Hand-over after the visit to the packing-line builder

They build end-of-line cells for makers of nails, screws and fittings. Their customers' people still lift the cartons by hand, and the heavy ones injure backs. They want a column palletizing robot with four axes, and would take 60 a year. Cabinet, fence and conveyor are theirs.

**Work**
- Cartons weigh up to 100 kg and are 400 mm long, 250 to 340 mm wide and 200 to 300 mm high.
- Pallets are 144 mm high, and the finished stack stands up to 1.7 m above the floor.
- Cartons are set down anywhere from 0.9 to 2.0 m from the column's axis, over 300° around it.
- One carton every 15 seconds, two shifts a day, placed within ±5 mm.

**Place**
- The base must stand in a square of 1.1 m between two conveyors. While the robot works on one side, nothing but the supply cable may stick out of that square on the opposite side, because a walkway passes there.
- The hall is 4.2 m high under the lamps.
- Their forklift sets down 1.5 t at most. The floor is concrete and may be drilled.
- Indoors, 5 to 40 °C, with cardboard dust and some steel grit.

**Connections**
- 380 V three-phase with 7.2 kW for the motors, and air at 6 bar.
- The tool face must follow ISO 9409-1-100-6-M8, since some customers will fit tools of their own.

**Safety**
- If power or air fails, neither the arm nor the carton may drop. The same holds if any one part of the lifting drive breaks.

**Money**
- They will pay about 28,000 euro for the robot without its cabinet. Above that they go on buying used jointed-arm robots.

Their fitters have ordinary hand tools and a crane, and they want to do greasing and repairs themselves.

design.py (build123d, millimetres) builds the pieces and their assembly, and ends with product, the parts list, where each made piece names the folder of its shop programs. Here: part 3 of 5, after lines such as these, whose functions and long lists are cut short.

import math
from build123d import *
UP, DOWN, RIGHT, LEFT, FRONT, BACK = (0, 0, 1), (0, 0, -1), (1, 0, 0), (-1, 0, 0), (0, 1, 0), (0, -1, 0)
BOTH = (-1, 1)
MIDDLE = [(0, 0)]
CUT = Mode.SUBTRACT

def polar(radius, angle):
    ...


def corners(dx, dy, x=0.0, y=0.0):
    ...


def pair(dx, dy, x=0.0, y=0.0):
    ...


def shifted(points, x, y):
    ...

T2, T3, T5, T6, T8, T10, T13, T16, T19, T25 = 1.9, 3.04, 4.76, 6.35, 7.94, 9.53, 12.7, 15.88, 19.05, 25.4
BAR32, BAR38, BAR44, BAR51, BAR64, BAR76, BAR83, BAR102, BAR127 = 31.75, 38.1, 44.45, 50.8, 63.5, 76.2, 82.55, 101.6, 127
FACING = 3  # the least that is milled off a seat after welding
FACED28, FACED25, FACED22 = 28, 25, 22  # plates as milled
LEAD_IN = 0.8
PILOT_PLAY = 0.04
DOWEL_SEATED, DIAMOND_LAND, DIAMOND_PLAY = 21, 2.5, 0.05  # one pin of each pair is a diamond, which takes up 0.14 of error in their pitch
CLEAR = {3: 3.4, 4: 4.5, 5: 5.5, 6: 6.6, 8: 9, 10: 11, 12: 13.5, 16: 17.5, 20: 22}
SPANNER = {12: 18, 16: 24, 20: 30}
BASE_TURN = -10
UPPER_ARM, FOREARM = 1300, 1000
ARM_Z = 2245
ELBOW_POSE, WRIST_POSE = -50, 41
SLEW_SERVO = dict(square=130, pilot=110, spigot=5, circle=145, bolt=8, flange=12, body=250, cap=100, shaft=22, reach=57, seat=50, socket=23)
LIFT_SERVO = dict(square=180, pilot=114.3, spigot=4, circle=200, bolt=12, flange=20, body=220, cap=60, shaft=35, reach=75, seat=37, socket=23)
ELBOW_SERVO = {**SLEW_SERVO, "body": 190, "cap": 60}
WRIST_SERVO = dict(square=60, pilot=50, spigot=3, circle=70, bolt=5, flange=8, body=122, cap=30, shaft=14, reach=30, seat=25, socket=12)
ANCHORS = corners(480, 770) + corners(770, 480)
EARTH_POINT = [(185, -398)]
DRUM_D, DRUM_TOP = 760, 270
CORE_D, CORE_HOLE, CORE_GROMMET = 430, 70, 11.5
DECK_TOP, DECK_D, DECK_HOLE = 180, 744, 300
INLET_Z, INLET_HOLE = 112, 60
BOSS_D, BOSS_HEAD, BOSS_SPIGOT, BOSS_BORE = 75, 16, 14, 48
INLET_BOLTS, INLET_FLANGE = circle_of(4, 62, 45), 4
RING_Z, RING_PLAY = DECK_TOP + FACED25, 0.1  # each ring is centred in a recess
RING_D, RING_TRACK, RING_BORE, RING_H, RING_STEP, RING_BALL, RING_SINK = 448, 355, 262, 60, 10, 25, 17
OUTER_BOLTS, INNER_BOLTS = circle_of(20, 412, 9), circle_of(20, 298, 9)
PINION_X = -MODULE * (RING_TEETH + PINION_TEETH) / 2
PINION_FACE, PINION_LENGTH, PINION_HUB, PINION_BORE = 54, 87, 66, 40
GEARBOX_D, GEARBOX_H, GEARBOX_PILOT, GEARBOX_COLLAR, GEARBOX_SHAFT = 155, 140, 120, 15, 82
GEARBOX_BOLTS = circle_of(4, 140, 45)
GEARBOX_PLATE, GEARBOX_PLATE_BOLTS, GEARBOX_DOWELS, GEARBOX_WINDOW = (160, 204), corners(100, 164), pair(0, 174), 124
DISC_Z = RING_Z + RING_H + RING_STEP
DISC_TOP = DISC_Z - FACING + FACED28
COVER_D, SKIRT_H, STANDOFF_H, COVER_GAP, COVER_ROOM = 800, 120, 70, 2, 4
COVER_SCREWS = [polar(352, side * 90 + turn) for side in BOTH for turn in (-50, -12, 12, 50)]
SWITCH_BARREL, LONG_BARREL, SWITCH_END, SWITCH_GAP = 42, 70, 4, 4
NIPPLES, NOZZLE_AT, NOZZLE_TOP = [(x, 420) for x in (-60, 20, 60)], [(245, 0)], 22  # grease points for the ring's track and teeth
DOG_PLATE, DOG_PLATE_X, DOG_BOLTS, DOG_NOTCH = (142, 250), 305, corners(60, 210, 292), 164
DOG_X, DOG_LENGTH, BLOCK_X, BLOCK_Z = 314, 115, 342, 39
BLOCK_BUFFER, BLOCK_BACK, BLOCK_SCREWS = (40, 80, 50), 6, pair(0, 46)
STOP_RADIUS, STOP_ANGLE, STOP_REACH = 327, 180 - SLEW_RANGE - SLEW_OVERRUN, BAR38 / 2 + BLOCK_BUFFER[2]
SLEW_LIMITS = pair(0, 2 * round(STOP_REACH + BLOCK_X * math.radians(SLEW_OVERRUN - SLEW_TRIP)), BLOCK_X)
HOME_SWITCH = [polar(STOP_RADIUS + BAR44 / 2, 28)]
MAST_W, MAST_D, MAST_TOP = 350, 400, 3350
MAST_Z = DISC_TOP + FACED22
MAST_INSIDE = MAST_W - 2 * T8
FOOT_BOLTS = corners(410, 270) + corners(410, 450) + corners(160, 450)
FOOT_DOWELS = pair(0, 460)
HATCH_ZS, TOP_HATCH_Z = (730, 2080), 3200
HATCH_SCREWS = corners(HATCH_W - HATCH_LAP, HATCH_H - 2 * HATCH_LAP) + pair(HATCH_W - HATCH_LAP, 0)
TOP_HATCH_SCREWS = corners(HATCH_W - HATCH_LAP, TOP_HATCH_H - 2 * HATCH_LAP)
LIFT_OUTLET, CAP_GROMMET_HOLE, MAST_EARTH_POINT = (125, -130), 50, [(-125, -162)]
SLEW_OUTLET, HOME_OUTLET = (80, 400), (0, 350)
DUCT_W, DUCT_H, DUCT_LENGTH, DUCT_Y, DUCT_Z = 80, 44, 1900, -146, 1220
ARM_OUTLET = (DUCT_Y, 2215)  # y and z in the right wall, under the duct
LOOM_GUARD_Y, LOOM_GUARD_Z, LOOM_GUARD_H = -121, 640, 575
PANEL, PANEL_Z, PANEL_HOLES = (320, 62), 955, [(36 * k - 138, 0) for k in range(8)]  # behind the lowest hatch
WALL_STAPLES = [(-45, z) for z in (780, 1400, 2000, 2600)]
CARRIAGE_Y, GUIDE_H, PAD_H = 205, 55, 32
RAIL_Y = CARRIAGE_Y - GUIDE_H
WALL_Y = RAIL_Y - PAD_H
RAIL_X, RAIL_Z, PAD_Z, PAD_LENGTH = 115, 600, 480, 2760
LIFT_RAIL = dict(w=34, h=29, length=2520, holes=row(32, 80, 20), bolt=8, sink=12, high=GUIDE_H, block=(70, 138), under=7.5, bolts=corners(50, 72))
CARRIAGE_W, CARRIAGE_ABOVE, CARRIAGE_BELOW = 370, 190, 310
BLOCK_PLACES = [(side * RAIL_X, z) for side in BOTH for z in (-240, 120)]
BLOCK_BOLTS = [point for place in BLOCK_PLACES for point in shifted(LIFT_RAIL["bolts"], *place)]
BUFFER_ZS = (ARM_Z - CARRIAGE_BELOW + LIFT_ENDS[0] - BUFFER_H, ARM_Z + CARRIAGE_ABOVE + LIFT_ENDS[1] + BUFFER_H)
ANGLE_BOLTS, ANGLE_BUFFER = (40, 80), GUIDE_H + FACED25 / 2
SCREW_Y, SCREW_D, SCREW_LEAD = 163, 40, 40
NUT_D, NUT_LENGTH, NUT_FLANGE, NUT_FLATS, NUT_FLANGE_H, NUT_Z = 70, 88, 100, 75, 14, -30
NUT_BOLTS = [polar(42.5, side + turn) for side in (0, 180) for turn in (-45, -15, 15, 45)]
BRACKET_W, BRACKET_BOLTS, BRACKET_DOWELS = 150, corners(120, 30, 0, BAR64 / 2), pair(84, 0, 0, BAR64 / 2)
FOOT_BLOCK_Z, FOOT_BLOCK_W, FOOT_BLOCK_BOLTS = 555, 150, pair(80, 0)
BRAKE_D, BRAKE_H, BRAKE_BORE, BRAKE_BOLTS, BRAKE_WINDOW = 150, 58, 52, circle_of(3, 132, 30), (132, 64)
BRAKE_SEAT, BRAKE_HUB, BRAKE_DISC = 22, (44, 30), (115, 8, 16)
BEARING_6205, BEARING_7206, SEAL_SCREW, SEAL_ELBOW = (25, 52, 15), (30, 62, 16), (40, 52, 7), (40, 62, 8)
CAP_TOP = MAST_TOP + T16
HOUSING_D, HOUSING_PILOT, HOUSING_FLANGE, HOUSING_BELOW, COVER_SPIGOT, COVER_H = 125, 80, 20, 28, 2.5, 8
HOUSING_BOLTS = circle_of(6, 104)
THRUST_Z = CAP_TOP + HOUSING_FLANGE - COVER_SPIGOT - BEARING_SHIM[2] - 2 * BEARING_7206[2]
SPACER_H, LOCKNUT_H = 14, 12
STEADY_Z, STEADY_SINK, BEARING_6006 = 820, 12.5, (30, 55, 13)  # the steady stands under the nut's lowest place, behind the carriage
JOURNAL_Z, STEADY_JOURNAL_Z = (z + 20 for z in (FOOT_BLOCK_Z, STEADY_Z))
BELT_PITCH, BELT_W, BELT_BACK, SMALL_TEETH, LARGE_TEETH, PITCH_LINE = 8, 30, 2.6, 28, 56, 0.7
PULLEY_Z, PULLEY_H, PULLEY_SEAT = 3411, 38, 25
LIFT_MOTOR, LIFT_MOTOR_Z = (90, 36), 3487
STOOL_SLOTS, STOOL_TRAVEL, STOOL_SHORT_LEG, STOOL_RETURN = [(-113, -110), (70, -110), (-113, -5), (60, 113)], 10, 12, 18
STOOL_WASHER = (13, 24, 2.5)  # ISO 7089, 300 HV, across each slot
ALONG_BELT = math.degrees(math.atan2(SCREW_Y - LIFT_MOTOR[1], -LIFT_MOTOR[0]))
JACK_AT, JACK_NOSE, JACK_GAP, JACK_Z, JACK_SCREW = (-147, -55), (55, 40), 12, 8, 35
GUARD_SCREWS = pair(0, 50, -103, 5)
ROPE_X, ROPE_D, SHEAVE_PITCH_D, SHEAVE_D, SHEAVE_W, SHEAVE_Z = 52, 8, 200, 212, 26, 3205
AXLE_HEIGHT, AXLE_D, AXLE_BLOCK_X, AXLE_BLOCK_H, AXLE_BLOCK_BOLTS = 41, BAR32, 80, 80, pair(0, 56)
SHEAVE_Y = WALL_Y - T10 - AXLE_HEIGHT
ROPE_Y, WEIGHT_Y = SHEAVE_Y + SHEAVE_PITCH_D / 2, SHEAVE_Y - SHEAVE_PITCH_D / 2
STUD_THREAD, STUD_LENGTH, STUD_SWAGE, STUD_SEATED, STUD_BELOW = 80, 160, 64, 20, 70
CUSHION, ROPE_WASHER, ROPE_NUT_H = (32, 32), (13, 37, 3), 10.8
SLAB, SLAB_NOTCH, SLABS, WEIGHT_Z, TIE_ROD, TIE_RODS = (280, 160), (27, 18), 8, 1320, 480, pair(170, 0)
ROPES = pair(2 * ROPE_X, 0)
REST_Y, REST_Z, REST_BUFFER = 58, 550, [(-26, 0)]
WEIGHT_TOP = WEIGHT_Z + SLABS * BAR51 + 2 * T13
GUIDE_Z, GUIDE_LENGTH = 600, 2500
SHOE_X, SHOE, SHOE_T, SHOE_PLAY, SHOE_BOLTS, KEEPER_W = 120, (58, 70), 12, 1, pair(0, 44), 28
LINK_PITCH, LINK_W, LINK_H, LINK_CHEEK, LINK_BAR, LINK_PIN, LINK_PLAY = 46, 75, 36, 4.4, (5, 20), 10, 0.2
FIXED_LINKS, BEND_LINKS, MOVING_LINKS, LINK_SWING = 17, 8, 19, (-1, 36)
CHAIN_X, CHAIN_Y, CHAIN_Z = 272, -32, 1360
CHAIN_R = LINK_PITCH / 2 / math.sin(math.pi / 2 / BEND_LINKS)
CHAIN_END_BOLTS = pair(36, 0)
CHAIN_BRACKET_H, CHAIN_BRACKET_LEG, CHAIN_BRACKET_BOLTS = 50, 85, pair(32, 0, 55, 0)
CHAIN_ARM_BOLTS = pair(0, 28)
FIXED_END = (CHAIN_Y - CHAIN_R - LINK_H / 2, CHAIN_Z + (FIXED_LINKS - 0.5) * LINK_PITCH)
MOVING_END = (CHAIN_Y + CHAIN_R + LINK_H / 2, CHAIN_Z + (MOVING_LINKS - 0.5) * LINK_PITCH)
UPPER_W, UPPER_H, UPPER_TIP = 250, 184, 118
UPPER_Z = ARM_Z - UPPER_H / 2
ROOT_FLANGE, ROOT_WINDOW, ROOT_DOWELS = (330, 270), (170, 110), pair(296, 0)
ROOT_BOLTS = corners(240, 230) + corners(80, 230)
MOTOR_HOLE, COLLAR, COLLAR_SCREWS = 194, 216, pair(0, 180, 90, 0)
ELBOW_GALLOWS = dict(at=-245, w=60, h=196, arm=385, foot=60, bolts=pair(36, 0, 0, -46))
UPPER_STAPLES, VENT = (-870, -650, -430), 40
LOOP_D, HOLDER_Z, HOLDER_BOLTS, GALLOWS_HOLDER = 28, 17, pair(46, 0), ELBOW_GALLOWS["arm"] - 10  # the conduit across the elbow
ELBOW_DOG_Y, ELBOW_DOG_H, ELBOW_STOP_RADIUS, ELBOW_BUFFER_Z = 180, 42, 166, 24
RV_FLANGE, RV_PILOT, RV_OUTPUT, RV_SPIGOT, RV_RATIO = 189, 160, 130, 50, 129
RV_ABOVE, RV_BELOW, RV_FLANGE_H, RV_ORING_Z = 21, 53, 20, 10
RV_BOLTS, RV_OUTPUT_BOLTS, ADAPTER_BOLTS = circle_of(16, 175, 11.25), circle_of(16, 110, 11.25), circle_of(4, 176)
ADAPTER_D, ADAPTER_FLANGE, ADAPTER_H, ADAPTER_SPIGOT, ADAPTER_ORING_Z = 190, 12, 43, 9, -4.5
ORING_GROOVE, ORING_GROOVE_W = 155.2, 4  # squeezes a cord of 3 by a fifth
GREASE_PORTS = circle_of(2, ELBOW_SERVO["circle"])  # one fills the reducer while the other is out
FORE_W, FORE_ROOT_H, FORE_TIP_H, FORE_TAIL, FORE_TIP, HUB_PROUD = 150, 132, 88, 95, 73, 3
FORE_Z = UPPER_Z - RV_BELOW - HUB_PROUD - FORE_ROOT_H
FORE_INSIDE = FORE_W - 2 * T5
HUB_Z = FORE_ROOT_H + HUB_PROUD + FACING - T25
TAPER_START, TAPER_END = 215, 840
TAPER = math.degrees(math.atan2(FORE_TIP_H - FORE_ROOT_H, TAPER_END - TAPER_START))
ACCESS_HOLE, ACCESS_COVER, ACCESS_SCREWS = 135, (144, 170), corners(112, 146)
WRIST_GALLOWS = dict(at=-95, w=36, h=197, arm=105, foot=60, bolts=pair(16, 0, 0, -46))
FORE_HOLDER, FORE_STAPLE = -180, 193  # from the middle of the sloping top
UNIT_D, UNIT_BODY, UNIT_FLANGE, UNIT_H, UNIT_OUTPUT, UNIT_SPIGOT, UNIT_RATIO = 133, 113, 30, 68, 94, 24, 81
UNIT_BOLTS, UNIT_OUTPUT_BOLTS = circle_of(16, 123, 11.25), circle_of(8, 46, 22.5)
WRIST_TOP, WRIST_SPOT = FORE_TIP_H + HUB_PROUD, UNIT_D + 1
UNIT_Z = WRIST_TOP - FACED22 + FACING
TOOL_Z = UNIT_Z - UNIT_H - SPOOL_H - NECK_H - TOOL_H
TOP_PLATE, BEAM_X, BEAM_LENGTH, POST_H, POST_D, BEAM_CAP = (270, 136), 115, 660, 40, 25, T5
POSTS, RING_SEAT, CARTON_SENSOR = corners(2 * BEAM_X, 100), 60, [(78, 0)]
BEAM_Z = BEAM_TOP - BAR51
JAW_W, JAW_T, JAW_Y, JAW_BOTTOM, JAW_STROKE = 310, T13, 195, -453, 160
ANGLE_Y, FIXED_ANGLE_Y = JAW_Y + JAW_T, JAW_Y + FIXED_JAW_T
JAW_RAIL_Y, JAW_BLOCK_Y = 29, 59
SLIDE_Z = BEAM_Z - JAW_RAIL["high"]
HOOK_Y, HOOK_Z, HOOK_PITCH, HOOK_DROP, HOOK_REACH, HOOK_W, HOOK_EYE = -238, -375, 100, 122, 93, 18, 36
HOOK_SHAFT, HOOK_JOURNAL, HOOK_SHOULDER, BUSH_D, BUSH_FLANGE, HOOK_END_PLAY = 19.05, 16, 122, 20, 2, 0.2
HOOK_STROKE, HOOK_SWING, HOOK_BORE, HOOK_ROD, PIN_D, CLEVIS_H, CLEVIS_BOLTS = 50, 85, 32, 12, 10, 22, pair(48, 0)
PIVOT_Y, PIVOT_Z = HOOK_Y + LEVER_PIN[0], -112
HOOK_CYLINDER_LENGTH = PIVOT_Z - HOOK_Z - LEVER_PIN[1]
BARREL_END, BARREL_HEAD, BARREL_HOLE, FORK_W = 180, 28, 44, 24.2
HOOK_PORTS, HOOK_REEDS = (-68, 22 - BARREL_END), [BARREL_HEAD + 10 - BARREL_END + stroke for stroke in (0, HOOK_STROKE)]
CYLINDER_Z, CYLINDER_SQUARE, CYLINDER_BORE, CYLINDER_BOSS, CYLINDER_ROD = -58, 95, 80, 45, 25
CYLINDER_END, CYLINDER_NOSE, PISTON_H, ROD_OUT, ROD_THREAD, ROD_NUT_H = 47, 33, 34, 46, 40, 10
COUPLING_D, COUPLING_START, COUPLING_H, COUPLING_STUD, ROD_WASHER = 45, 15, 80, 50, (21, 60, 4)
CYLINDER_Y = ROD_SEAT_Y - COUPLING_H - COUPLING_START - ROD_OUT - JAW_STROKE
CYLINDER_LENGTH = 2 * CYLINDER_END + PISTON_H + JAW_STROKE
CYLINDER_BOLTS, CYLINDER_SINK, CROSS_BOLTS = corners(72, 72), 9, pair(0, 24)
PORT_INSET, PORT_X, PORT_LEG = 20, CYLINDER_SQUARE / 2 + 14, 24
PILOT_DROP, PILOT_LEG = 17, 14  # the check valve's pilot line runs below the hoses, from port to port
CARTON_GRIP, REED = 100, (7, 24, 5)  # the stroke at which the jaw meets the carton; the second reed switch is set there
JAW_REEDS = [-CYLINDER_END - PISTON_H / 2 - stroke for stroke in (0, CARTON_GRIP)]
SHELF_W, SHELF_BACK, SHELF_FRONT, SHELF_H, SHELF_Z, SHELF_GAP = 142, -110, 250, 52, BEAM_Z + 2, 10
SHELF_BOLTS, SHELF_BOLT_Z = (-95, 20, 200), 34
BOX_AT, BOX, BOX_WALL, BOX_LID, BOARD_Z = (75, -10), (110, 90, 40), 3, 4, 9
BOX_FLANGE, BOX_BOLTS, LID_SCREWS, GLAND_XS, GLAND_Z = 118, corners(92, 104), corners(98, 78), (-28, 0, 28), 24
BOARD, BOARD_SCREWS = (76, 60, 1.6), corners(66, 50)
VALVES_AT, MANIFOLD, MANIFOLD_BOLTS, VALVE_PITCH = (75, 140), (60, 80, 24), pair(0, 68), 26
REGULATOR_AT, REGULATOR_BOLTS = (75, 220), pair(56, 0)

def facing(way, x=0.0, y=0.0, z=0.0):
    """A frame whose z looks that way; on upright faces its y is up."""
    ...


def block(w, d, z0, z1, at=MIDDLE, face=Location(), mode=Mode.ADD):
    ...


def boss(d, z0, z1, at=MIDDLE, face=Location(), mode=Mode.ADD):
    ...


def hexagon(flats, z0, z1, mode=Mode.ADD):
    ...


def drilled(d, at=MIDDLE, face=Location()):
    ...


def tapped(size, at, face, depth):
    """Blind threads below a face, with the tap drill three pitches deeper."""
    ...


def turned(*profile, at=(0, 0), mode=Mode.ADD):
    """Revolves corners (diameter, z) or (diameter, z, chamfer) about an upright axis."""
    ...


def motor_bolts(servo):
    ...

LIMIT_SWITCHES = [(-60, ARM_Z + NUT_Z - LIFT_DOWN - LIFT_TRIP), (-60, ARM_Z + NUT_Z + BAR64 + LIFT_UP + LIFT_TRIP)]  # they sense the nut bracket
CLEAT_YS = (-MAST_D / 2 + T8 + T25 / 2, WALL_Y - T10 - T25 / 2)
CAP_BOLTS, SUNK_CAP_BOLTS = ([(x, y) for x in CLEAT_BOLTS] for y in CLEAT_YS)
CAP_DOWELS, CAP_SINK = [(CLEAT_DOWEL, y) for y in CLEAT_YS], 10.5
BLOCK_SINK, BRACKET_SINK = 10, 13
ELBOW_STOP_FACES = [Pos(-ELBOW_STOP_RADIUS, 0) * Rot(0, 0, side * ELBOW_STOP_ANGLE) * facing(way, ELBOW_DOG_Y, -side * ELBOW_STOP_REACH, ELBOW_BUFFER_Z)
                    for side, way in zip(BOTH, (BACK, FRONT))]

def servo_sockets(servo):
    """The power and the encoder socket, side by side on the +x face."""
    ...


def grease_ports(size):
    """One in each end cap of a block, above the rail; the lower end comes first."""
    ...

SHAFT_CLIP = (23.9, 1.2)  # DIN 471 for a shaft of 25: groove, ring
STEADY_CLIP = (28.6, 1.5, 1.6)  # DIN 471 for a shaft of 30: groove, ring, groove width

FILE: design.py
def chain_link(eyes=True, pins=True):
    """Eyes at z = 0 and pins at one pitch; an end link has a screw plate in place of one of them."""
    outer, inner = LINK_W / 2 - LINK_CHEEK, LINK_W / 2 - 2 * LINK_CHEEK - LINK_PLAY
    waist, cheek, bar = LINK_H - 8, LINK_H - 2 * LINK_PLAY, (LINK_PITCH - LINK_BAR[1]) / 2
    with BuildPart() as p:
        for way in (LEFT, RIGHT):
            side = facing(way)
            block(LINK_H, LINK_PITCH - LINK_H, inner, LINK_W / 2, [(0, LINK_PITCH / 2)], side)
            if eyes:
                boss(cheek, outer, LINK_W / 2, face=side)
                block(waist, LINK_PITCH / 2, outer, LINK_W / 2, [(0, LINK_PITCH / 4)], side)
                boss(LINK_PIN + LINK_PLAY, outer, LINK_W / 2, face=side, mode=CUT)
            if pins:
                boss(cheek, inner, inner + LINK_CHEEK, [(0, LINK_PITCH)], side)
                block(waist, LINK_PITCH / 2, inner, inner + LINK_CHEEK, [(0, 0.75 * LINK_PITCH)], side)
                boss(LINK_PIN, inner, LINK_W / 2 - 0.5, [(0, LINK_PITCH)], side)
        bars = pair(0, LINK_H - LINK_BAR[0])
        block(2 * inner, LINK_BAR[0], bar, LINK_PITCH - bar, bars if eyes and pins else bars[1:])
        if not (eyes and pins):
            drilled(CLEAR[6], CHAIN_END_BOLTS, facing(BACK, z=LINK_PITCH / 2))
    return p.part


def make_elbow_reducer_case():
    pilot = RV_PILOT - PILOT_PLAY
    low, high = (RV_ORING_Z + side * ORING_GROOVE_W / 2 for side in BOTH)
    with BuildPart() as p:
        turned((RV_OUTPUT + 0.1, 4 - RV_BELOW), (pilot, 4 - RV_BELOW, 1), (pilot, -RV_FLANGE_H), (RV_FLANGE, -RV_FLANGE_H, 1), (RV_FLANGE, 0), (pilot, 0),
               (pilot, low), (ORING_GROOVE, low), (ORING_GROOVE, high), (pilot, high), (pilot, RV_ABOVE, LEAD_IN),
               (RV_OUTPUT + 0.1, RV_ABOVE), (RV_OUTPUT + 0.1, 5.1), (RV_OUTPUT + 12, 5.1), (RV_OUTPUT + 12, -30.1), (RV_OUTPUT + 0.1, -30.1))
        drilled(CLEAR[8], RV_BOLTS)
    return p.part


def make_elbow_reducer_output():
    spigot = RV_SPIGOT - PILOT_PLAY
    with BuildPart() as p:
        turned((0, -RV_BELOW - 5), (spigot, -RV_BELOW - 5, LEAD_IN), (spigot, -RV_BELOW), (RV_OUTPUT, -RV_BELOW), (RV_OUTPUT, -30), (RV_OUTPUT + 11, -30), (RV_OUTPUT + 11, 5),
               (RV_OUTPUT, 5), (RV_OUTPUT, RV_ABOVE - 3), (42, RV_ABOVE - 3), (42, 11.5), (20.5, 11.5), (20.5, -12), (0, -12))
        tapped(10, RV_OUTPUT_BOLTS, facing(DOWN, z=-RV_BELOW), 21)
    return p.part


def make_o_ring():
    with BuildPart() as p:
        Torus(79, 1.5)
    return p.part


def make_grease_nipple():
    with BuildPart() as p:
        turned((0, -6), (6, -6, 0.4), (6, 3), (4.4, 5), (4.4, 6), (6.5, 7.5), (4, 10), (0, 10))
        hexagon(7, 0, 3)
    return p.part


def make_remote_nipple():
    """A nipple on a fitting that goes through a wall and takes a grease line."""
    with BuildPart() as p:
        turned((0, -NOZZLE_TOP), (10, -NOZZLE_TOP, 0.5), (10, 5), (4.4, 8), (4.4, 9), (6.5, 10.5), (4, 13), (0, 13))
        hexagon(13, 0, 5)
    return p.part


def make_grease_nozzle():
    """A tube that reaches down beside the ring's teeth, with its outlet toward them."""
    tip = RING_Z + RING_H / 2 - DISC_TOP - T25
    with BuildPart() as p:
        turned((0, tip), (8, tip, 1), (8, -12), (10, -12), (10, NOZZLE_TOP + 5, 1), (0, NOZZLE_TOP + 5))
        hexagon(13, 0, 6)
        boss(4, tip + 4, NOZZLE_TOP + 2, mode=CUT)
        boss(3, 0, 6, [(0, tip + 8), (0, NOZZLE_TOP)], facing(LEFT), CUT)
    return p.part


def make_wrist_reducer_case():
    pilot, bore = WRIST_SERVO["pilot"] - PILOT_PLAY, UNIT_OUTPUT + 0.1
    with BuildPart() as p:
        turned((32.2, 4), (pilot, 4, LEAD_IN), (pilot, 0), (UNIT_D, 0), (UNIT_D, -UNIT_FLANGE, 0.5), (UNIT_BODY, -UNIT_FLANGE), (UNIT_BODY, 3 - UNIT_H, LEAD_IN), (bore, 3 - UNIT_H),
               (bore, -55.1), (UNIT_OUTPUT + 10, -55.1), (UNIT_OUTPUT + 10, -19.9), (bore, -19.9), (bore, -3), (32.2, -3))
        drilled(CLEAR[5], UNIT_BOLTS)
    return p.part


def make_wrist_reducer_output():
    """The carrier with the inner rings of the two main bearings."""
    with BuildPart() as p:
        turned((0, 5 - UNIT_H), (UNIT_SPIGOT, 5 - UNIT_H), (UNIT_SPIGOT, -UNIT_H, 0.5), (UNIT_OUTPUT, -UNIT_H), (UNIT_OUTPUT, -55), (UNIT_OUTPUT + 9, -55), (UNIT_OUTPUT + 9, -20),
               (UNIT_OUTPUT, -20), (UNIT_OUTPUT, -4), (32.5, -4), (32.5, -16), (0, -16))
        tapped(8, UNIT_OUTPUT_BOLTS, facing(DOWN, z=-UNIT_H), 16)
    return p.part


JAW_REED_TOP, HOOK_REED_TOP = (CYLINDER_BORE + 7) / 2 + REED[2], (HOOK_BORE + 6) / 2 + REED[2]


def make_jaw_cylinder():
    """Its origin is the front face; the rod leaves along +z. The two push-in elbows with their throttles stand on +x, the reed switches on +y.
    The front elbow holds the piloted check valve, with its bleed button on top; the rear one feeds its pilot line."""
    with BuildPart() as p:
        with BuildSketch(Plane.XY, Plane.XY.offset(CYLINDER_END - 10 - CYLINDER_LENGTH)):
            RectangleRounded(CYLINDER_SQUARE, CYLINDER_SQUARE, 9)
        extrude(amount=10 - CYLINDER_END)
        boss(CYLINDER_BORE + 7, -CYLINDER_LENGTH, 0)
        boss(20, -CYLINDER_LENGTH, 0, CYLINDER_BOLTS)
        boss(CYLINDER_BOSS - 0.1, -CYLINDER_LENGTH - 4, CYLINDER_NOSE)
        for way, z in zip(BOTH, (-PORT_INSET, PORT_INSET - CYLINDER_LENGTH)):
            boss(20, 0, PORT_X + 12, [(0, z)], facing(RIGHT))
            boss(14, z, z + way * PORT_LEG, [(PORT_X, 0)])
            boss(12, 0, PILOT_DROP + 5, [(PORT_X, z)], facing(BACK))
            boss(8, z, z + way * PILOT_LEG, [(PORT_X, -PILOT_DROP)])
        boss(10, 0, 20, [(-PORT_X, -PORT_INSET)], facing(FRONT))
        block(*REED[:2], 0, JAW_REED_TOP, [(0, z) for z in JAW_REEDS], facing(FRONT))
        boss(CYLINDER_BORE, CYLINDER_END - CYLINDER_LENGTH, -CYLINDER_END, mode=CUT)
        boss(CYLINDER_ROD + 0.1, -CYLINDER_END, CYLINDER_NOSE, mode=CUT)
        tapped(10, CYLINDER_BOLTS, facing(UP), 19)
        boss(10, -CYLINDER_LENGTH, 19 - CYLINDER_LENGTH, CYLINDER_BOLTS, mode=CUT)
    return p.part


def make_jaw_piston():
    shoulder = ROD_OUT + JAW_STROKE
    with BuildPart() as p:
        boss(CYLINDER_BORE - 0.1, -CYLINDER_END - PISTON_H, -CYLINDER_END)
        boss(CYLINDER_ROD, -CYLINDER_END, shoulder)
        boss(20, shoulder, shoulder + ROD_THREAD)
    return p.part


def make_rod_coupling():
    with BuildPart() as p:
        turned((0, 0), (COUPLING_D, 0, 4), (COUPLING_D, COUPLING_H - 10, 2), (20, COUPLING_H - 10), (20, COUPLING_H + COUPLING_STUD, 1), (0, COUPLING_H + COUPLING_STUD))
        hexagon(SPANNER[20], COUPLING_H - 10, COUPLING_H)
        boss(20, 0, 30, mode=CUT)
    return p.part


def make_clevis_foot():
    """Its pin lies on x through the origin."""
    with BuildPart() as p:
        block(64, 30, CLEVIS_H - 4, CLEVIS_H)
        block(4, 24, 0, CLEVIS_H, pair(FORK_W - 4, 0))
        for way in (LEFT, RIGHT):
            boss(24, FORK_W / 2 - 4, FORK_W / 2, face=facing(way))
        drilled(PIN_D, face=facing(RIGHT))
        drilled(CLEAR[6], CLEVIS_BOLTS)
    return p.part


def make_hook_cylinder():
    """Its origin is the rear eye; the rod leaves along -z. The two push-in fittings stand on +x, the reed switches on -y."""
    with BuildPart() as p:
        boss(22, -8, 8, face=facing(RIGHT))
        block(16, 22, -18, 0)
        turned((0, -18), (HOOK_BORE + 6, -18, 2), (HOOK_BORE + 6, 10 - BARREL_END, 2), (24, 10 - BARREL_END), (24, -BARREL_END), (0, -BARREL_END))
        boss(12, 0, 34, [(0, z) for z in HOOK_PORTS], facing(RIGHT))
        block(*REED[:2], 0, HOOK_REED_TOP, [(0, z) for z in HOOK_REEDS], facing(BACK))
        boss(PIN_D, -8, 8, face=facing(RIGHT), mode=CUT)
        boss(HOOK_BORE, BARREL_HEAD - BARREL_END, BARREL_HEAD - BARREL_END + 20 + HOOK_STROKE, mode=CUT)
        boss(HOOK_ROD + 0.1, -BARREL_END, BARREL_HEAD - BARREL_END, mode=CUT)
    return p.part


def make_hook_piston():
    """With its ISO 8140 fork."""
    eye = -HOOK_CYLINDER_LENGTH
    with BuildPart() as p:
        boss(HOOK_BORE - 0.1, BARREL_HEAD - BARREL_END, BARREL_HEAD - BARREL_END + 20)
        boss(HOOK_ROD, eye + 40, BARREL_HEAD - BARREL_END)
        block(FORK_W, 18, eye - 11, eye + 52)
        block(T10 + 0.4, 18, eye - 11, eye + 42, mode=CUT)
        drilled(PIN_D, face=facing(RIGHT, z=eye))
    return p.part


def make_clevis_pin():
    shank, groove = PIN_D - 0.05, -FORK_W - 0.2
    with BuildPart() as p:
        turned((0, groove - 4), (shank, groove - 4, LEAD_IN), (shank, groove - 1.05), (8, groove - 1.05), (8, groove), (shank, groove), (shank, 0), (15, 0), (15, 3, 0.5), (0, 3))
    return p.part


def make_pin_clip():
    with BuildPart() as p:
        boss(16, 0, 1)
        drilled(8)
        block(10, 6.5, 0, 1, [(5, 0)], mode=CUT)
    return p.part


def make_hook_bush():
    with BuildPart() as p:
        turned((HOOK_JOURNAL, -BUSH_FLANGE, 0.5), (BUSH_D + 4, -BUSH_FLANGE), (BUSH_D + 4, 0), (BUSH_D + 0.04, 0), (BUSH_D + 0.04, 16, 0.5), (HOOK_JOURNAL, 16))
    return p.part


VALVE_TOP, COIL_TOP = MANIFOLD[2] + 50, MANIFOLD[2] + 58
VALVE_PORTS = corners(20, VALVE_PITCH)


def make_valve_block():
    """A manifold with two 5/3 valves, each with two coils and two push-in fittings."""
    width, depth, height = MANIFOLD
    with BuildPart() as p:
        block(width, depth, 0, height)
        block(70, 22, height, height + 35, pair(0, VALVE_PITCH))
        block(28, 22, height + 3, COIL_TOP, corners(98, VALVE_PITCH))
        boss(13, height + 35, VALVE_TOP, VALVE_PORTS)
        boss(14, 0, width / 2 + 10, [(30, height / 2)], facing(RIGHT))
        boss(18, 0, depth / 2 + 14, [(20, height / 2)], facing(FRONT))  # the knob of the jaw's own regulator
        boss(10, 0, width / 2 + 6, pair(VALVE_PITCH, 0, 0, height / 2), facing(RIGHT))  # a bleed button for each cylinder
        drilled(CLEAR[4], MANIFOLD_BOLTS)
    return p.part


def make_regulator():
    with BuildPart() as p:
        block(70, 30, 0, 3)
        block(40, 40, 3, 40)
        turned((0, 40), (28, 40), (28, 75, 3), (0, 75))
        boss(30, 0, 36, [(0, 22)], facing(FRONT))
        boss(16, 0, 30, [(0, 16)], facing(BACK))  # the knob of the dump valve
        drilled(CLEAR[4], REGULATOR_BOLTS)
    return p.part


GLAND_FACES = [facing(way, x, side * BOX[1] / 2, GLAND_Z) for side, way in zip(BOTH, (BACK, FRONT)) for x in GLAND_XS] + [facing(RIGHT, BOX[0] / 2, 0, GLAND_Z)]


def make_junction_box():
    width, depth, height = BOX
    with BuildPart() as p:
        with BuildSketch():
            RectangleRounded(width, depth, 6)
        extrude(amount=height)
        with BuildSketch():
            RectangleRounded(width, BOX_FLANGE, 6)
        extrude(amount=BOX_WALL)
        block(width - 2 * BOX_WALL, depth - 2 * BOX_WALL, BOX_WALL, height, mode=CUT)
        boss(10, 0, height, LID_SCREWS)
        boss(7, 0, BOARD_Z, BOARD_SCREWS)
        tapped(4, LID_SCREWS, facing(UP, z=height), 10)
        boss(3, 1.5, BOARD_Z, BOARD_SCREWS, mode=CUT)
        drilled(CLEAR[4], BOX_BOLTS)
        for face in GLAND_FACES:
            boss(12.2, -BOX_WALL, 0, face=face, mode=CUT)
    return p.part


def make_junction_lid():
    with BuildPart() as p:
        with BuildSketch():
            RectangleRounded(BOX[0], BOX[1], 6)
        extrude(amount=BOX_LID)
        drilled(CLEAR[4], LID_SCREWS)
    return p.part


def make_gland():
    with BuildPart() as p:
        turned((0, -8), (12, -8), (12, 5.5), (16.7, 5.5), (16.7, 17), (12, 22), (0, 22))
        hexagon(15, 0, 3.5)
        drilled(7)
    return p.part


# ---------------------------------------------------------------- where the pieces stand

def on(frame, points, z=0.0):
    return [frame * Pos(x, y, z) for x, y in points]


def under(frame, points, z=0.0):
    return [frame * facing(DOWN, x, y, z) for x, y in points]


def each(frames, points, z=0.0):
    return [place for frame in frames for place in on(frame, points, z)]


def lifted(frame, z):
    return [frame * Pos(0, 0, z)]


def dowelled(dowel, diamond, frame, points, z):
    """A round and a diamond pin pressed into the face at z; the diamond's lands lie across the line between them."""
    (x0, y0), (x1, y1) = points
    first, second = on(frame, points, z - DOWEL_SEATED)
    return {dowel: [second], diamond: [first * Rot(0, 0, math.degrees(math.atan2(y1 - y0, x1 - x0)) - 90)]}


WORLD = Location()
BASE = Rot(0, 0, BASE_TURN)
INLET = BASE * facing(BACK, 0, -DRUM_D / 2 - BOSS_HEAD, INLET_Z)
EARTH, MAST_EARTH = BASE * Pos(*EARTH_POINT[0], T25), Pos(*MAST_EARTH_POINT[0], MAST_Z) * Rot(0, 0, 180)
GEARBOX = Pos(PINION_X, 0, DISC_TOP + T16)
SLEW_MOTOR = GEARBOX * Pos(0, 0, GEARBOX_H) * Rot(0, 0, 90)
PINION = GEARBOX * Pos(0, 0, -GEARBOX_COLLAR - PINION_LENGTH)
SLEW_SWITCHES = on(WORLD, SLEW_LIMITS + HOME_SWITCH, DECK_TOP + BAR83 + SWITCH_GAP)
SLEW_BUFFERS = [facing(way, BLOCK_X, side * BAR38 / 2, DISC_TOP - DOG_LENGTH + BLOCK_Z) for side, way in zip(BOTH, (BACK, FRONT))]
NOZZLE, REMOTE_NIPPLES = Pos(*NOZZLE_AT[0], DISC_TOP + T25), [facing(FRONT, x, WALL_Y, z) for x, z in NIPPLES]
PLUG_PANEL = Pos(0, LOOM_GUARD_Y - T3 - PANEL[1] / 2, PANEL_Z)
PANEL_PLACES = under(PLUG_PANEL, PANEL_HOLES)
LIMITS = [facing(BACK, x, WALL_Y + 0.5, z) for x, z in LIMIT_SWITCHES]
HATCHES = [facing(BACK, 0, -MAST_D / 2, z) for z in HATCH_ZS]
TOP_HATCH = facing(BACK, 0, -MAST_D / 2, TOP_HATCH_Z)
LIFT_RAILS = [facing(FRONT, side * RAIL_X, RAIL_Y, RAIL_Z) for side in BOTH]
BUFFER_ANGLES = [Pos(side * RAIL_X, RAIL_Y, z) * Rot(0, turn, 0) for z, turn in zip(BUFFER_ZS, (0, 180)) for side in BOTH]
SCREW = Pos(0, SCREW_Y, 0)
FOOT_SEAT = facing(BACK, 0, WALL_Y, FOOT_BLOCK_Z + BAR38 / 2)
STEADY_SEAT = facing(FRONT, 0, WALL_Y, STEADY_Z + BAR38 / 2)
STEADY_BEARING = SCREW * Pos(0, 0, STEADY_JOURNAL_Z - BEARING_6006[2])
BRAKE = SCREW * facing(DOWN, z=FOOT_BLOCK_Z)
STOOL = Pos(*LIFT_MOTOR, 0)
JACK = STOOL * Pos(*JACK_AT, CAP_TOP) * Rot(0, 0, ALONG_BELT)
LIFT_FLANGE = Pos(*LIFT_MOTOR, LIFT_MOTOR_Z)
AXLE = facing(RIGHT, 0, SHEAVE_Y, SHEAVE_Z)
SHEAVES = [facing(way, side * ROPE_X, SHEAVE_Y, SHEAVE_Z) for side, way in zip(BOTH, (LEFT, RIGHT))]
WEIGHT = Pos(0, WEIGHT_Y, 0)
SHOES = [facing(way, side * SHOE_X, WEIGHT_Y, z) * Rot(0, 0, 90 - 90 * side) for way, z in ((DOWN, WEIGHT_Z), (UP, WEIGHT_TOP)) for side in BOTH]
CARRIAGE = facing(FRONT, 0, CARRIAGE_Y, ARM_Z)

NUT = SCREW * Pos(0, 0, ARM_Z + NUT_Z)
RESTS = [WEIGHT * Rot(0, 0, turn) * Pos((MAST_INSIDE - BAR102) / 2, REST_Y, REST_Z) for turn in (180, 0)]
CUSHIONS = under(WEIGHT, ROPES, WEIGHT_Z)
ROPE_STARTS, ROPE_ENDS = on(NUT, shifted(ROPES, 0, ROPE_Y - SCREW_Y), BAR64 - STUD_SEATED), on(WEIGHT, ROPES, WEIGHT_Z - STUD_BELOW)
UPPER = Pos(0, UPPER_ARM, UPPER_Z)
ADAPTER = UPPER * Pos(0, 0, BAR38 - 2 * FACING)
ELBOW_STOP = UPPER * facing(DOWN, 0, -ELBOW_STOP_RADIUS) * Rot(0, 0, 90)
ELBOW_MOTOR = ADAPTER * Pos(0, 0, ADAPTER_H) * Rot(0, 0, 90)
COLLARS = [UPPER * Pos(0, 0, UPPER_H) * Rot(0, 0, turn) for turn in (0, 180)]
ELBOW_POST = UPPER * Pos(0, ELBOW_GALLOWS["at"], UPPER_H + T10)
FORE = Pos(0, UPPER_ARM, FORE_Z) * Rot(0, 0, ELBOW_POSE)
WRIST = FORE * Pos(0, FOREARM, 0)
WRIST_MOTOR = WRIST * Pos(0, 0, WRIST_TOP) * Rot(0, 0, 90)
WRIST_POST = WRIST * Pos(0, WRIST_GALLOWS["at"], WRIST_TOP)
TOOL = WRIST * Pos(0, 0, TOOL_Z) * Rot(0, 0, WRIST_POSE)
CLAMP = TOOL * Rot(0, 0, 180)
FIXED_ANGLE = CLAMP * Pos(0, -FIXED_ANGLE_Y, BEAM_Z) * Rot(0, 0, 180)
SLIDING_ANGLE = CLAMP * Pos(0, ANGLE_Y, SLIDE_Z)
FIXED_JAW = CLAMP * facing(FRONT, 0, -FIXED_ANGLE_Y, JAW_BOTTOM)
MOVING_JAW = CLAMP * facing(BACK, 0, ANGLE_Y, JAW_BOTTOM)
JAW_RAILS = [CLAMP * Pos(side * BEAM_X, JAW_RAIL_Y, BEAM_Z) * Rot(0, 180, 0) for side in BOTH]
BEAM_ENDS = [TOOL * facing(way, side * BEAM_X, end * BEAM_LENGTH / 2, BEAM_Z + BAR51 / 2) for end, way in zip(BOTH, (BACK, FRONT)) for side in BOTH]
CYLINDER = CLAMP * facing(FRONT, 0, CYLINDER_Y, CYLINDER_Z)
HOOK_AXIS = TOOL * facing(RIGHT, 0, HOOK_Y, HOOK_Z)
PIVOT = TOOL * Pos(0, PIVOT_Y, PIVOT_Z)
CLEVIS = PIVOT * Rot(-90, 0, 0)
COUPLING = CYLINDER * Pos(0, 0, ROD_OUT + JAW_STROKE + COUPLING_START)
CLEVIS_PINS = [PIVOT * facing(RIGHT, FORK_W / 2, 0, z) for z in (0, -HOOK_CYLINDER_LENGTH)]
SHELF = TOOL * Pos(BEAM_X + BAR38 / 2 + SHELF_GAP, 0, SHELF_Z)
SHELF_FIXINGS = [SHELF * facing(RIGHT, 0, y, SHELF_BOLT_Z) for y in SHELF_BOLTS]
JUNCTION, VALVES, REGULATOR = on(SHELF, [BOX_AT, VALVES_AT, REGULATOR_AT], T5)
SENSOR = TOOL * Pos(*CARTON_SENSOR[0], -T16 - 15)
DUCT = facing(LEFT, MAST_INSIDE / 2, DUCT_Y, DUCT_Z)
MAST_STAPLES = [facing(BACK, x, WALL_Y - T10, z) for x, z in WALL_STAPLES]
ARM_STAPLES = on(UPPER, [(0, y) for y in UPPER_STAPLES], UPPER_H)
SLOPE = FORE * Pos(0, (TAPER_START + TAPER_END) / 2, (FORE_ROOT_H + FORE_TIP_H) / 2) * Rot(TAPER, 0, 0)
SLOPE_STAPLE = SLOPE * Pos(0, FORE_STAPLE)
HOLDERS = [ELBOW_POST * Pos(0, GALLOWS_HOLDER, ELBOW_GALLOWS["h"]), SLOPE * Pos(0, FORE_HOLDER)]

# The drag chain's pins, from the mast down round the bend and up to the carriage
CHAIN_PINS = ([(-CHAIN_R, k * LINK_PITCH) for k in range(FIXED_LINKS, 0, -1)] + [polar(CHAIN_R, 180 + 180 * k / BEND_LINKS) for k in range(BEND_LINKS + 1)]
              + [(CHAIN_R, k * LINK_PITCH) for k in range(1, MOVING_LINKS + 1)])
LINKS = [Pos(CHAIN_X, CHAIN_Y + a[0], CHAIN_Z + a[1]) * Rot(math.degrees(math.atan2(a[0] - b[0], b[1] - a[1])), 0, 0) for a, b in zip(CHAIN_PINS, CHAIN_PINS[1:])]
LINK_BODIES = ["mast", *[f"chain link {k}" for k in range(1, len(LINKS) - 1)], "carriage"]
END_PLATE = facing(BACK, 0, LINK_H / 2 - LINK_BAR[0], LINK_PITCH / 2)

LAYOUT = {
    "base": {
        "Floor plate": [BASE], "Drum": lifted(BASE, T25), "Core": lifted(BASE, T25), "Deck": lifted(BASE, DECK_TOP - T13), "Ring seat": lifted(WORLD, DECK_TOP),
        "Rib": [BASE * Rot(0, 0, 45 + 90 * k) * facing(BACK, DRUM_D / 2, T13 / 2, T25) for k in range(4)],
        "Slew stop": [Rot(0, 0, 180) * Pos(STOP_RADIUS, 0, DECK_TOP)], "Connector boss": lifted(INLET, -BOSS_HEAD),
        "Anchor": on(BASE, ANCHORS, T25), "Earth lug": [EARTH], "Toothed washer": lifted(EARTH, 1.5), "Earth screw": lifted(EARTH, 2.3),
        "Core grommet": [BASE * facing(FRONT, 0, -CORE_D / 2, INLET_Z)],
        "Conduit gland": [INLET], "Inlet screw": on(INLET, INLET_BOLTS, INLET_FLANGE), "Conduit nut": [INLET],
        "Slewing ring outer": lifted(WORLD, RING_Z), "Outer ring bolt": on(WORLD, OUTER_BOLTS, RING_Z + RING_H - RING_SINK)},
    "mast": {
        "Slewing ring inner": lifted(WORLD, RING_Z), "Turntable": lifted(WORLD, DISC_Z - FACING), "Inner ring bolt": on(WORLD, INNER_BOLTS, DISC_TOP),
        "Slew dog": [Pos(DOG_X, 0, DISC_TOP - DOG_LENGTH)], "Dog plate": [Pos(DOG_PLATE_X, 0, DISC_TOP)], "Dog bolt": on(WORLD, DOG_BOLTS, DISC_TOP + T25),
        "Slew buffer": SLEW_BUFFERS, "Slew buffer screw": each(SLEW_BUFFERS, BLOCK_SCREWS, BLOCK_BACK), "Grease nozzle": [NOZZLE], "Remote nipple": REMOTE_NIPPLES,
        **dowelled("Foot dowel", "Foot diamond pin", WORLD, FOOT_DOWELS, DISC_TOP), "Foot bolt": on(WORLD, FOOT_BOLTS, MAST_Z),
        "Slew switch": SLEW_SWITCHES, "Proximity switch": LIMITS,
        "Switch nut": on(WORLD, SLEW_LIMITS, DISC_TOP + T25) + on(WORLD, HOME_SWITCH, DISC_TOP) + each(LIMITS, MIDDLE, T10 + 0.5),
        "Gearbox plate": lifted(GEARBOX, -T16), "Gearbox plate screw": on(GEARBOX, GEARBOX_PLATE_BOLTS), **dowelled("Gearbox dowel", "Gearbox diamond pin", GEARBOX, GEARBOX_DOWELS, -T16),
        "Gearbox case": [GEARBOX], "Gearbox screw": under(GEARBOX, GEARBOX_BOLTS, -T16),
        "Slew stator": [SLEW_MOTOR], "Slew motor screw": on(SLEW_MOTOR, motor_bolts(SLEW_SERVO), SLEW_SERVO["flange"]),
        "Motor plug": [SLEW_MOTOR * face * Rot(0, 0, turn) for face, turn in zip(servo_sockets(SLEW_SERVO), (0, 90))] + [LIFT_FLANGE * face for face in servo_sockets(LIFT_SERVO)],
        "Standoff": on(WORLD, COVER_SCREWS, DISC_TOP), "Left cover": lifted(WORLD, DISC_TOP + STANDOFF_H), "Right cover": lifted(WORLD, DISC_TOP + STANDOFF_H),
        "Skirt": [Pos(0, 0, DISC_TOP + STANDOFF_H - SKIRT_H) * Rot(0, 0, turn) for turn in (180, 0)], "Cover screw": on(WORLD, COVER_SCREWS, DISC_TOP + STANDOFF_H + T2),
        "Mast foot": lifted(WORLD, DISC_TOP), "Left wall": [facing(RIGHT, -MAST_W / 2, 0, MAST_Z)], "Right wall": [facing(RIGHT, MAST_INSIDE / 2, 0, MAST_Z)],
        "Back wall": [facing(BACK, 0, T8 - MAST_D / 2, MAST_Z)], "Front wall": [facing(BACK, 0, WALL_Y, MAST_Z)],
        "Rail pad": [facing(FRONT, side * RAIL_X, WALL_Y, PAD_Z) for side in BOTH], "Weight guide": on(WEIGHT, pair(MAST_INSIDE - T19, 0), GUIDE_Z),
        "Cleat": [Pos(0, y, MAST_TOP - FACED28) for y in CLEAT_YS], **dowelled("Cap dowel", "Cap diamond pin", WORLD, CAP_DOWELS, MAST_TOP),
        "Cable duct": [DUCT], "Cable staple": MAST_STAPLES, "Weight rest": RESTS, "Weight buffer": each(RESTS, REST_BUFFER, BAR38),
        "Loom guard": [facing(BACK, 0, LOOM_GUARD_Y, LOOM_GUARD_Z)], "Plug panel": [PLUG_PANEL], "Air coupling": PANEL_PLACES[3:4],
        "Power socket": PANEL_PLACES[:3], "Power plug": PANEL_PLACES[:3], "Signal socket": PANEL_PLACES[4:], "Signal plug": PANEL_PLACES[4:],
        "Mast cap": lifted(WORLD, MAST_TOP), "Cap screw": on(WORLD, CAP_BOLTS, CAP_TOP) + on(WORLD, SUNK_CAP_BOLTS, CAP_TOP - CAP_SINK),
        "Hatch": HATCHES, "Top hatch": [TOP_HATCH], "Hatch screw": each(HATCHES, HATCH_SCREWS, T2) + on(TOP_HATCH, TOP_HATCH_SCREWS, T2),
        "Grommet": [facing(RIGHT, MAST_INSIDE / 2, *ARM_OUTLET)], "Small grommet": [facing(LEFT, -MAST_INSIDE / 2, *SLEW_OUTLET)],
        "Lead grommet": [facing(RIGHT, MAST_INSIDE / 2, *HOME_OUTLET)], "Cap grommet": on(WORLD, [LIFT_OUTLET], MAST_TOP),
        "Earth lug": [MAST_EARTH], "Toothed washer": lifted(MAST_EARTH, 1.5), "Earth screw": lifted(MAST_EARTH, 2.3),
        "Lift rail": LIFT_RAILS, "Lift rail screw": each(LIFT_RAILS, LIFT_RAIL["holes"], LIFT_RAIL["h"] - LIFT_RAIL["sink"]),
        "Buffer angle": BUFFER_ANGLES, "Buffer angle screw": [frame * facing(FRONT, 0, T19, -z) for frame in BUFFER_ANGLES for z in ANGLE_BOLTS],
        "Lift buffer": each(BUFFER_ANGLES, [(0, ANGLE_BUFFER)]),
        "Foot block": lifted(SCREW, FOOT_BLOCK_Z), "Foot shim": lifted(FOOT_SEAT, -T2) + [STEADY_SEAT], "Foot block screw": on(FOOT_SEAT, FOOT_BLOCK_BOLTS, T10),
        "Steady block": lifted(SCREW, STEADY_Z), "Steady block screw": on(STEADY_SEAT, FOOT_BLOCK_BOLTS, T2 + BAR76 - STEADY_SINK), "Steady bearing outer": [STEADY_BEARING],
        "Foot bearing outer": lifted(SCREW, JOURNAL_Z - BEARING_6205[2]), "Screw brake": [BRAKE], "Brake screw": on(BRAKE, BRAKE_BOLTS, BRAKE_H),
        "Jack block": [JACK * Pos(JACK_GAP + T13 / 2, 0)], "Jack screw": [JACK * facing(RIGHT, JACK_SCREW, 0, JACK_Z)],
        "Bearing housing": lifted(SCREW, CAP_TOP), "Screw seal": lifted(SCREW, THRUST_Z - 10), "Thrust bearing outer": lifted(SCREW, THRUST_Z) + lifted(SCREW, THRUST_Z + BEARING_7206[2]),
        "Bearing shim": lifted(SCREW, THRUST_Z + 2 * BEARING_7206[2]),
        "Bearing cover": lifted(SCREW, CAP_TOP + HOUSING_FLANGE), "Housing screw": on(SCREW, HOUSING_BOLTS, CAP_TOP + HOUSING_FLANGE + COVER_H),
        "Stool base": lifted(STOOL, CAP_TOP), "Stool wall": lifted(STOOL, CAP_TOP + T13), "Stool top": lifted(LIFT_FLANGE, -T16),
        "Stool washer": on(STOOL, STOOL_SLOTS, CAP_TOP + T13), "Stool screw": on(STOOL, STOOL_SLOTS, CAP_TOP + T13 + STOOL_WASHER[2]),
        "Lift stator": [LIFT_FLANGE], "Lift motor screw": on(LIFT_FLANGE, motor_bolts(LIFT_SERVO), LIFT_SERVO["flange"]),
        "Belt": lifted(SCREW, PULLEY_Z + (PULLEY_H - BELT_W) / 2), "Belt guard": lifted(SCREW, CAP_TOP), "Guard screw": on(SCREW, GUARD_SCREWS, CAP_TOP + T2),
        "Sheave axle": [AXLE], "Sheave bearing inner": each(SHEAVES, MIDDLE, -BEARING_6205[2] / 2), "Axle spacer": each(SHEAVES, MIDDLE, BEARING_6205[2] / 2),
        "Axle block": [AXLE * Pos(0, 0, side * AXLE_BLOCK_X - T19 / 2) for side in BOTH],
        "Axle block screw": each([facing(FRONT, side * AXLE_BLOCK_X, WALL_Y, SHEAVE_Z) for side in BOTH], AXLE_BLOCK_BOLTS),
        "Chain bracket": [Pos(MAST_W / 2, *FIXED_END)], "Chain bracket screw": on(facing(RIGHT, MAST_W / 2, *FIXED_END), CHAIN_BRACKET_BOLTS, T6),
        "Chain fixed end": LINKS[:1], "Chain end screw": on(LINKS[0] * END_PLATE, CHAIN_END_BOLTS)},
    "slew pinion": {
        "Gearbox output": [GEARBOX], "Pinion key": lifted(GEARBOX, -GEARBOX_COLLAR - GEARBOX_SHAFT / 2), "Pinion": [PINION],
        "End washer": under(PINION, MIDDLE), "End screw": under(PINION, MIDDLE, -T6)},
    "slew rotor": {"Slew rotor": [SLEW_MOTOR], "Gearbox input": [SLEW_MOTOR]},
    "ball screw": {
        "Ball screw": lifted(SCREW, THRUST_Z), "Foot bearing inner": lifted(SCREW, JOURNAL_Z - BEARING_6205[2]), "Shaft circlip": lifted(SCREW, JOURNAL_Z - BEARING_6205[2] - SHAFT_CLIP[1]),
        "Steady bearing inner": [STEADY_BEARING], "Steady circlip": lifted(STEADY_BEARING, -STEADY_CLIP[1]),
        "Thrust bearing inner": lifted(SCREW, THRUST_Z) + lifted(SCREW, THRUST_Z + BEARING_7206[2]),
        "Bearing spacer": lifted(SCREW, THRUST_Z + 2 * BEARING_7206[2]), "Lock nut": lifted(SCREW, THRUST_Z + 2 * BEARING_7206[2] + SPACER_H),
        "Pulley key": lifted(SCREW, PULLEY_Z + PULLEY_H / 2), "Large pulley": lifted(SCREW, PULLEY_Z),
        "Brake key": lifted(BRAKE, BRAKE_HUB[1] / 2), "Brake disc": [BRAKE],
        "End washer": lifted(SCREW, PULLEY_Z + PULLEY_H) + lifted(BRAKE, BRAKE_HUB[1]), "End screw": lifted(SCREW, PULLEY_Z + PULLEY_H + T6) + lifted(BRAKE, BRAKE_HUB[1] + T6)},
    "lift rotor": {"Lift rotor": [LIFT_FLANGE], "Small pulley": lifted(STOOL, PULLEY_Z), "End washer": under(STOOL, MIDDLE, PULLEY_Z), "End screw": under(STOOL, MIDDLE, PULLEY_Z - T6)},
    **{name: {"Sheave": [frame], "Sheave bearing outer": lifted(frame, -BEARING_6205[2] / 2), "Bore circlip": lifted(frame, BEARING_6205[2] / 2)}
       for name, frame in zip(("left sheave", "right sheave"), SHEAVES)},
    "counterweight": {
        "Weight plate": lifted(WEIGHT, WEIGHT_Z) + lifted(WEIGHT, WEIGHT_TOP - T13), "Weight slab": [WEIGHT * Pos(0, 0, WEIGHT_Z + T13 + k * BAR51) for k in range(SLABS)],
        "Tie rod": on(WEIGHT, TIE_RODS, (WEIGHT_Z + WEIGHT_TOP + TIE_ROD) / 2), "Tie rod nut": under(WEIGHT, TIE_RODS, WEIGHT_Z) + on(WEIGHT, TIE_RODS, WEIGHT_TOP),
        "Rope stud": ROPE_ENDS, "Rope cushion": CUSHIONS, "Rope washer": each(CUSHIONS, MIDDLE, CUSHION[1]),
        "Rope nut": each(CUSHIONS, MIDDLE, CUSHION[1] + ROPE_WASHER[2]), "Rope lock nut": each(CUSHIONS, MIDDLE, CUSHION[1] + ROPE_WASHER[2] + ROPE_NUT_H),
        "Weight shoe": SHOES, "Shoe keeper": each(SHOES, MIDDLE, SHOE_T), "Shoe screw": each(SHOES, SHOE_BOLTS, SHOE_T + T5)},
    "carriage": {
        "Lift block": on(CARRIAGE, BLOCK_PLACES, -GUIDE_H), "Guide nipple": [CARRIAGE * Pos(x, z, -GUIDE_H) * grease_ports(LIFT_RAIL)[z > 0] for x, z in BLOCK_PLACES], "Carriage plate": [CARRIAGE], "Lift block screw": on(CARRIAGE, BLOCK_BOLTS, FACED25 - BLOCK_SINK),
        "Ball nut": [NUT], "Nut bracket": [NUT], "Ball nut screw": under(NUT, NUT_BOLTS, -NUT_FLANGE_H),
        "Nut bracket screw": on(CARRIAGE, shifted(BRACKET_BOLTS, 0, NUT_Z), FACED25 - BRACKET_SINK), "Rope stud": ROPE_STARTS, "Rope lock nut": each(ROPE_STARTS, MIDDLE, STUD_SEATED),
        **dowelled("Bracket dowel", "Bracket diamond pin", CARRIAGE, shifted(BRACKET_DOWELS, 0, NUT_Z), 0),
        "Chain arm": [Pos(CARRIAGE_W / 2, *MOVING_END)], "Chain bracket screw": on(facing(RIGHT, CARRIAGE_W / 2, CARRIAGE_Y + FACED25 / 2, MOVING_END[1]), CHAIN_ARM_BOLTS, T6),
        "Chain moving end": LINKS[-1:], "Chain end screw": on(LINKS[-1] * END_PLATE, CHAIN_END_BOLTS),
        "Root flange": lifted(CARRIAGE, FACED25), **dowelled("Root dowel", "Root diamond pin", CARRIAGE, ROOT_DOWELS, FACED25), "Root bolt": on(CARRIAGE, ROOT_BOLTS, FACED25 + FACED22),
        "Upper arm shell": [UPPER], "Upper arm floor": [UPPER], "Elbow seat": lifted(UPPER, -FACING), "Bulkhead": [UPPER * facing(BACK, 0, -UPPER_TIP, T8)],
        "Upper arm end": [UPPER * facing(FRONT, 0, UPPER_TIP)], "Cable staple": ARM_STAPLES, "Conduit holder": HOLDERS[:1], "Holder screw": on(HOLDERS[0], HOLDER_BOLTS, 4),
        "Elbow stop": [ELBOW_STOP], "Elbow buffer": [ELBOW_STOP * face for face in ELBOW_STOP_FACES],
        "Elbow reducer case": [UPPER], "O-ring": lifted(UPPER, RV_ORING_Z) + lifted(ADAPTER, ADAPTER_ORING_Z), "Elbow reducer screw": under(UPPER, RV_BOLTS, -RV_FLANGE_H),
        "Motor adapter": [ADAPTER], "Elbow seal": under(ADAPTER, MIDDLE, 2 + SEAL_ELBOW[2]), "Adapter screw": on(ADAPTER, ADAPTER_BOLTS, ADAPTER_FLANGE), "Grease nipple": on(ADAPTER, GREASE_PORTS, ADAPTER_H),
        "Elbow stator": [ELBOW_MOTOR], "Elbow motor screw": on(ELBOW_MOTOR, motor_bolts(ELBOW_SERVO), ELBOW_SERVO["flange"]),
        "Motor plug": [ELBOW_MOTOR * face * Rot(0, 0, 180) for face in servo_sockets(ELBOW_SERVO)],
        "Motor collar": COLLARS, "Collar screw": each(COLLARS, COLLAR_SCREWS, T2),
        "Bracket pad": lifted(ELBOW_POST, -T10), "Elbow cable bracket": [ELBOW_POST], "Cable bracket screw": on(ELBOW_POST, ELBOW_GALLOWS["bolts"], T8)},
    "elbow rotor": {"Elbow rotor": [ELBOW_MOTOR], "Elbow input gear": [ELBOW_MOTOR]},
    "forearm": {
        "Elbow reducer output": lifted(FORE, UPPER_Z - FORE_Z), "Hub plate": lifted(FORE, HUB_Z),
        "Hub screw": under(FORE, RV_OUTPUT_BOLTS, HUB_Z), "Elbow dog": [FORE * Pos(0, ELBOW_DOG_Y, HUB_Z + T25)], "Conduit holder": HOLDERS[1:], "Holder screw": on(HOLDERS[1], HOLDER_BOLTS, 4),
        "Forearm floor": [FORE], "Forearm side": [FORE * facing(RIGHT, x) for x in (-FORE_W / 2, FORE_INSIDE / 2)], "Forearm top": lifted(SLOPE, -T5),
        "Forearm tail": [FORE * facing(BACK, 0, -FORE_TAIL)], "Forearm nose": [WRIST * facing(FRONT, 0, FORE_TIP)], "Cable staple": [SLOPE_STAPLE],
        "Access cover": lifted(FORE, -T2), "Access screw": under(FORE, ACCESS_SCREWS, -T2),
        "Wrist plate": lifted(WRIST, UNIT_Z - FACING), "Wrist reducer case": lifted(WRIST, UNIT_Z), "Wrist reducer screw": under(WRIST, UNIT_BOLTS, UNIT_Z - UNIT_FLANGE),
        "Wrist stator": [WRIST_MOTOR], "Wrist motor screw": on(WRIST_MOTOR, motor_bolts(WRIST_SERVO), WRIST_SERVO["flange"]),
        "Wrist plug": [WRIST_MOTOR * face * Rot(0, 0, 180) for face in servo_sockets(WRIST_SERVO)],
        "Wrist cable bracket": [WRIST_POST], "Cable bracket screw": on(WRIST_POST, WRIST_GALLOWS["bolts"], T8)},
    "wrist rotor": {"Wrist rotor": [WRIST_MOTOR], "Wrist input gear": [WRIST_MOTOR]},
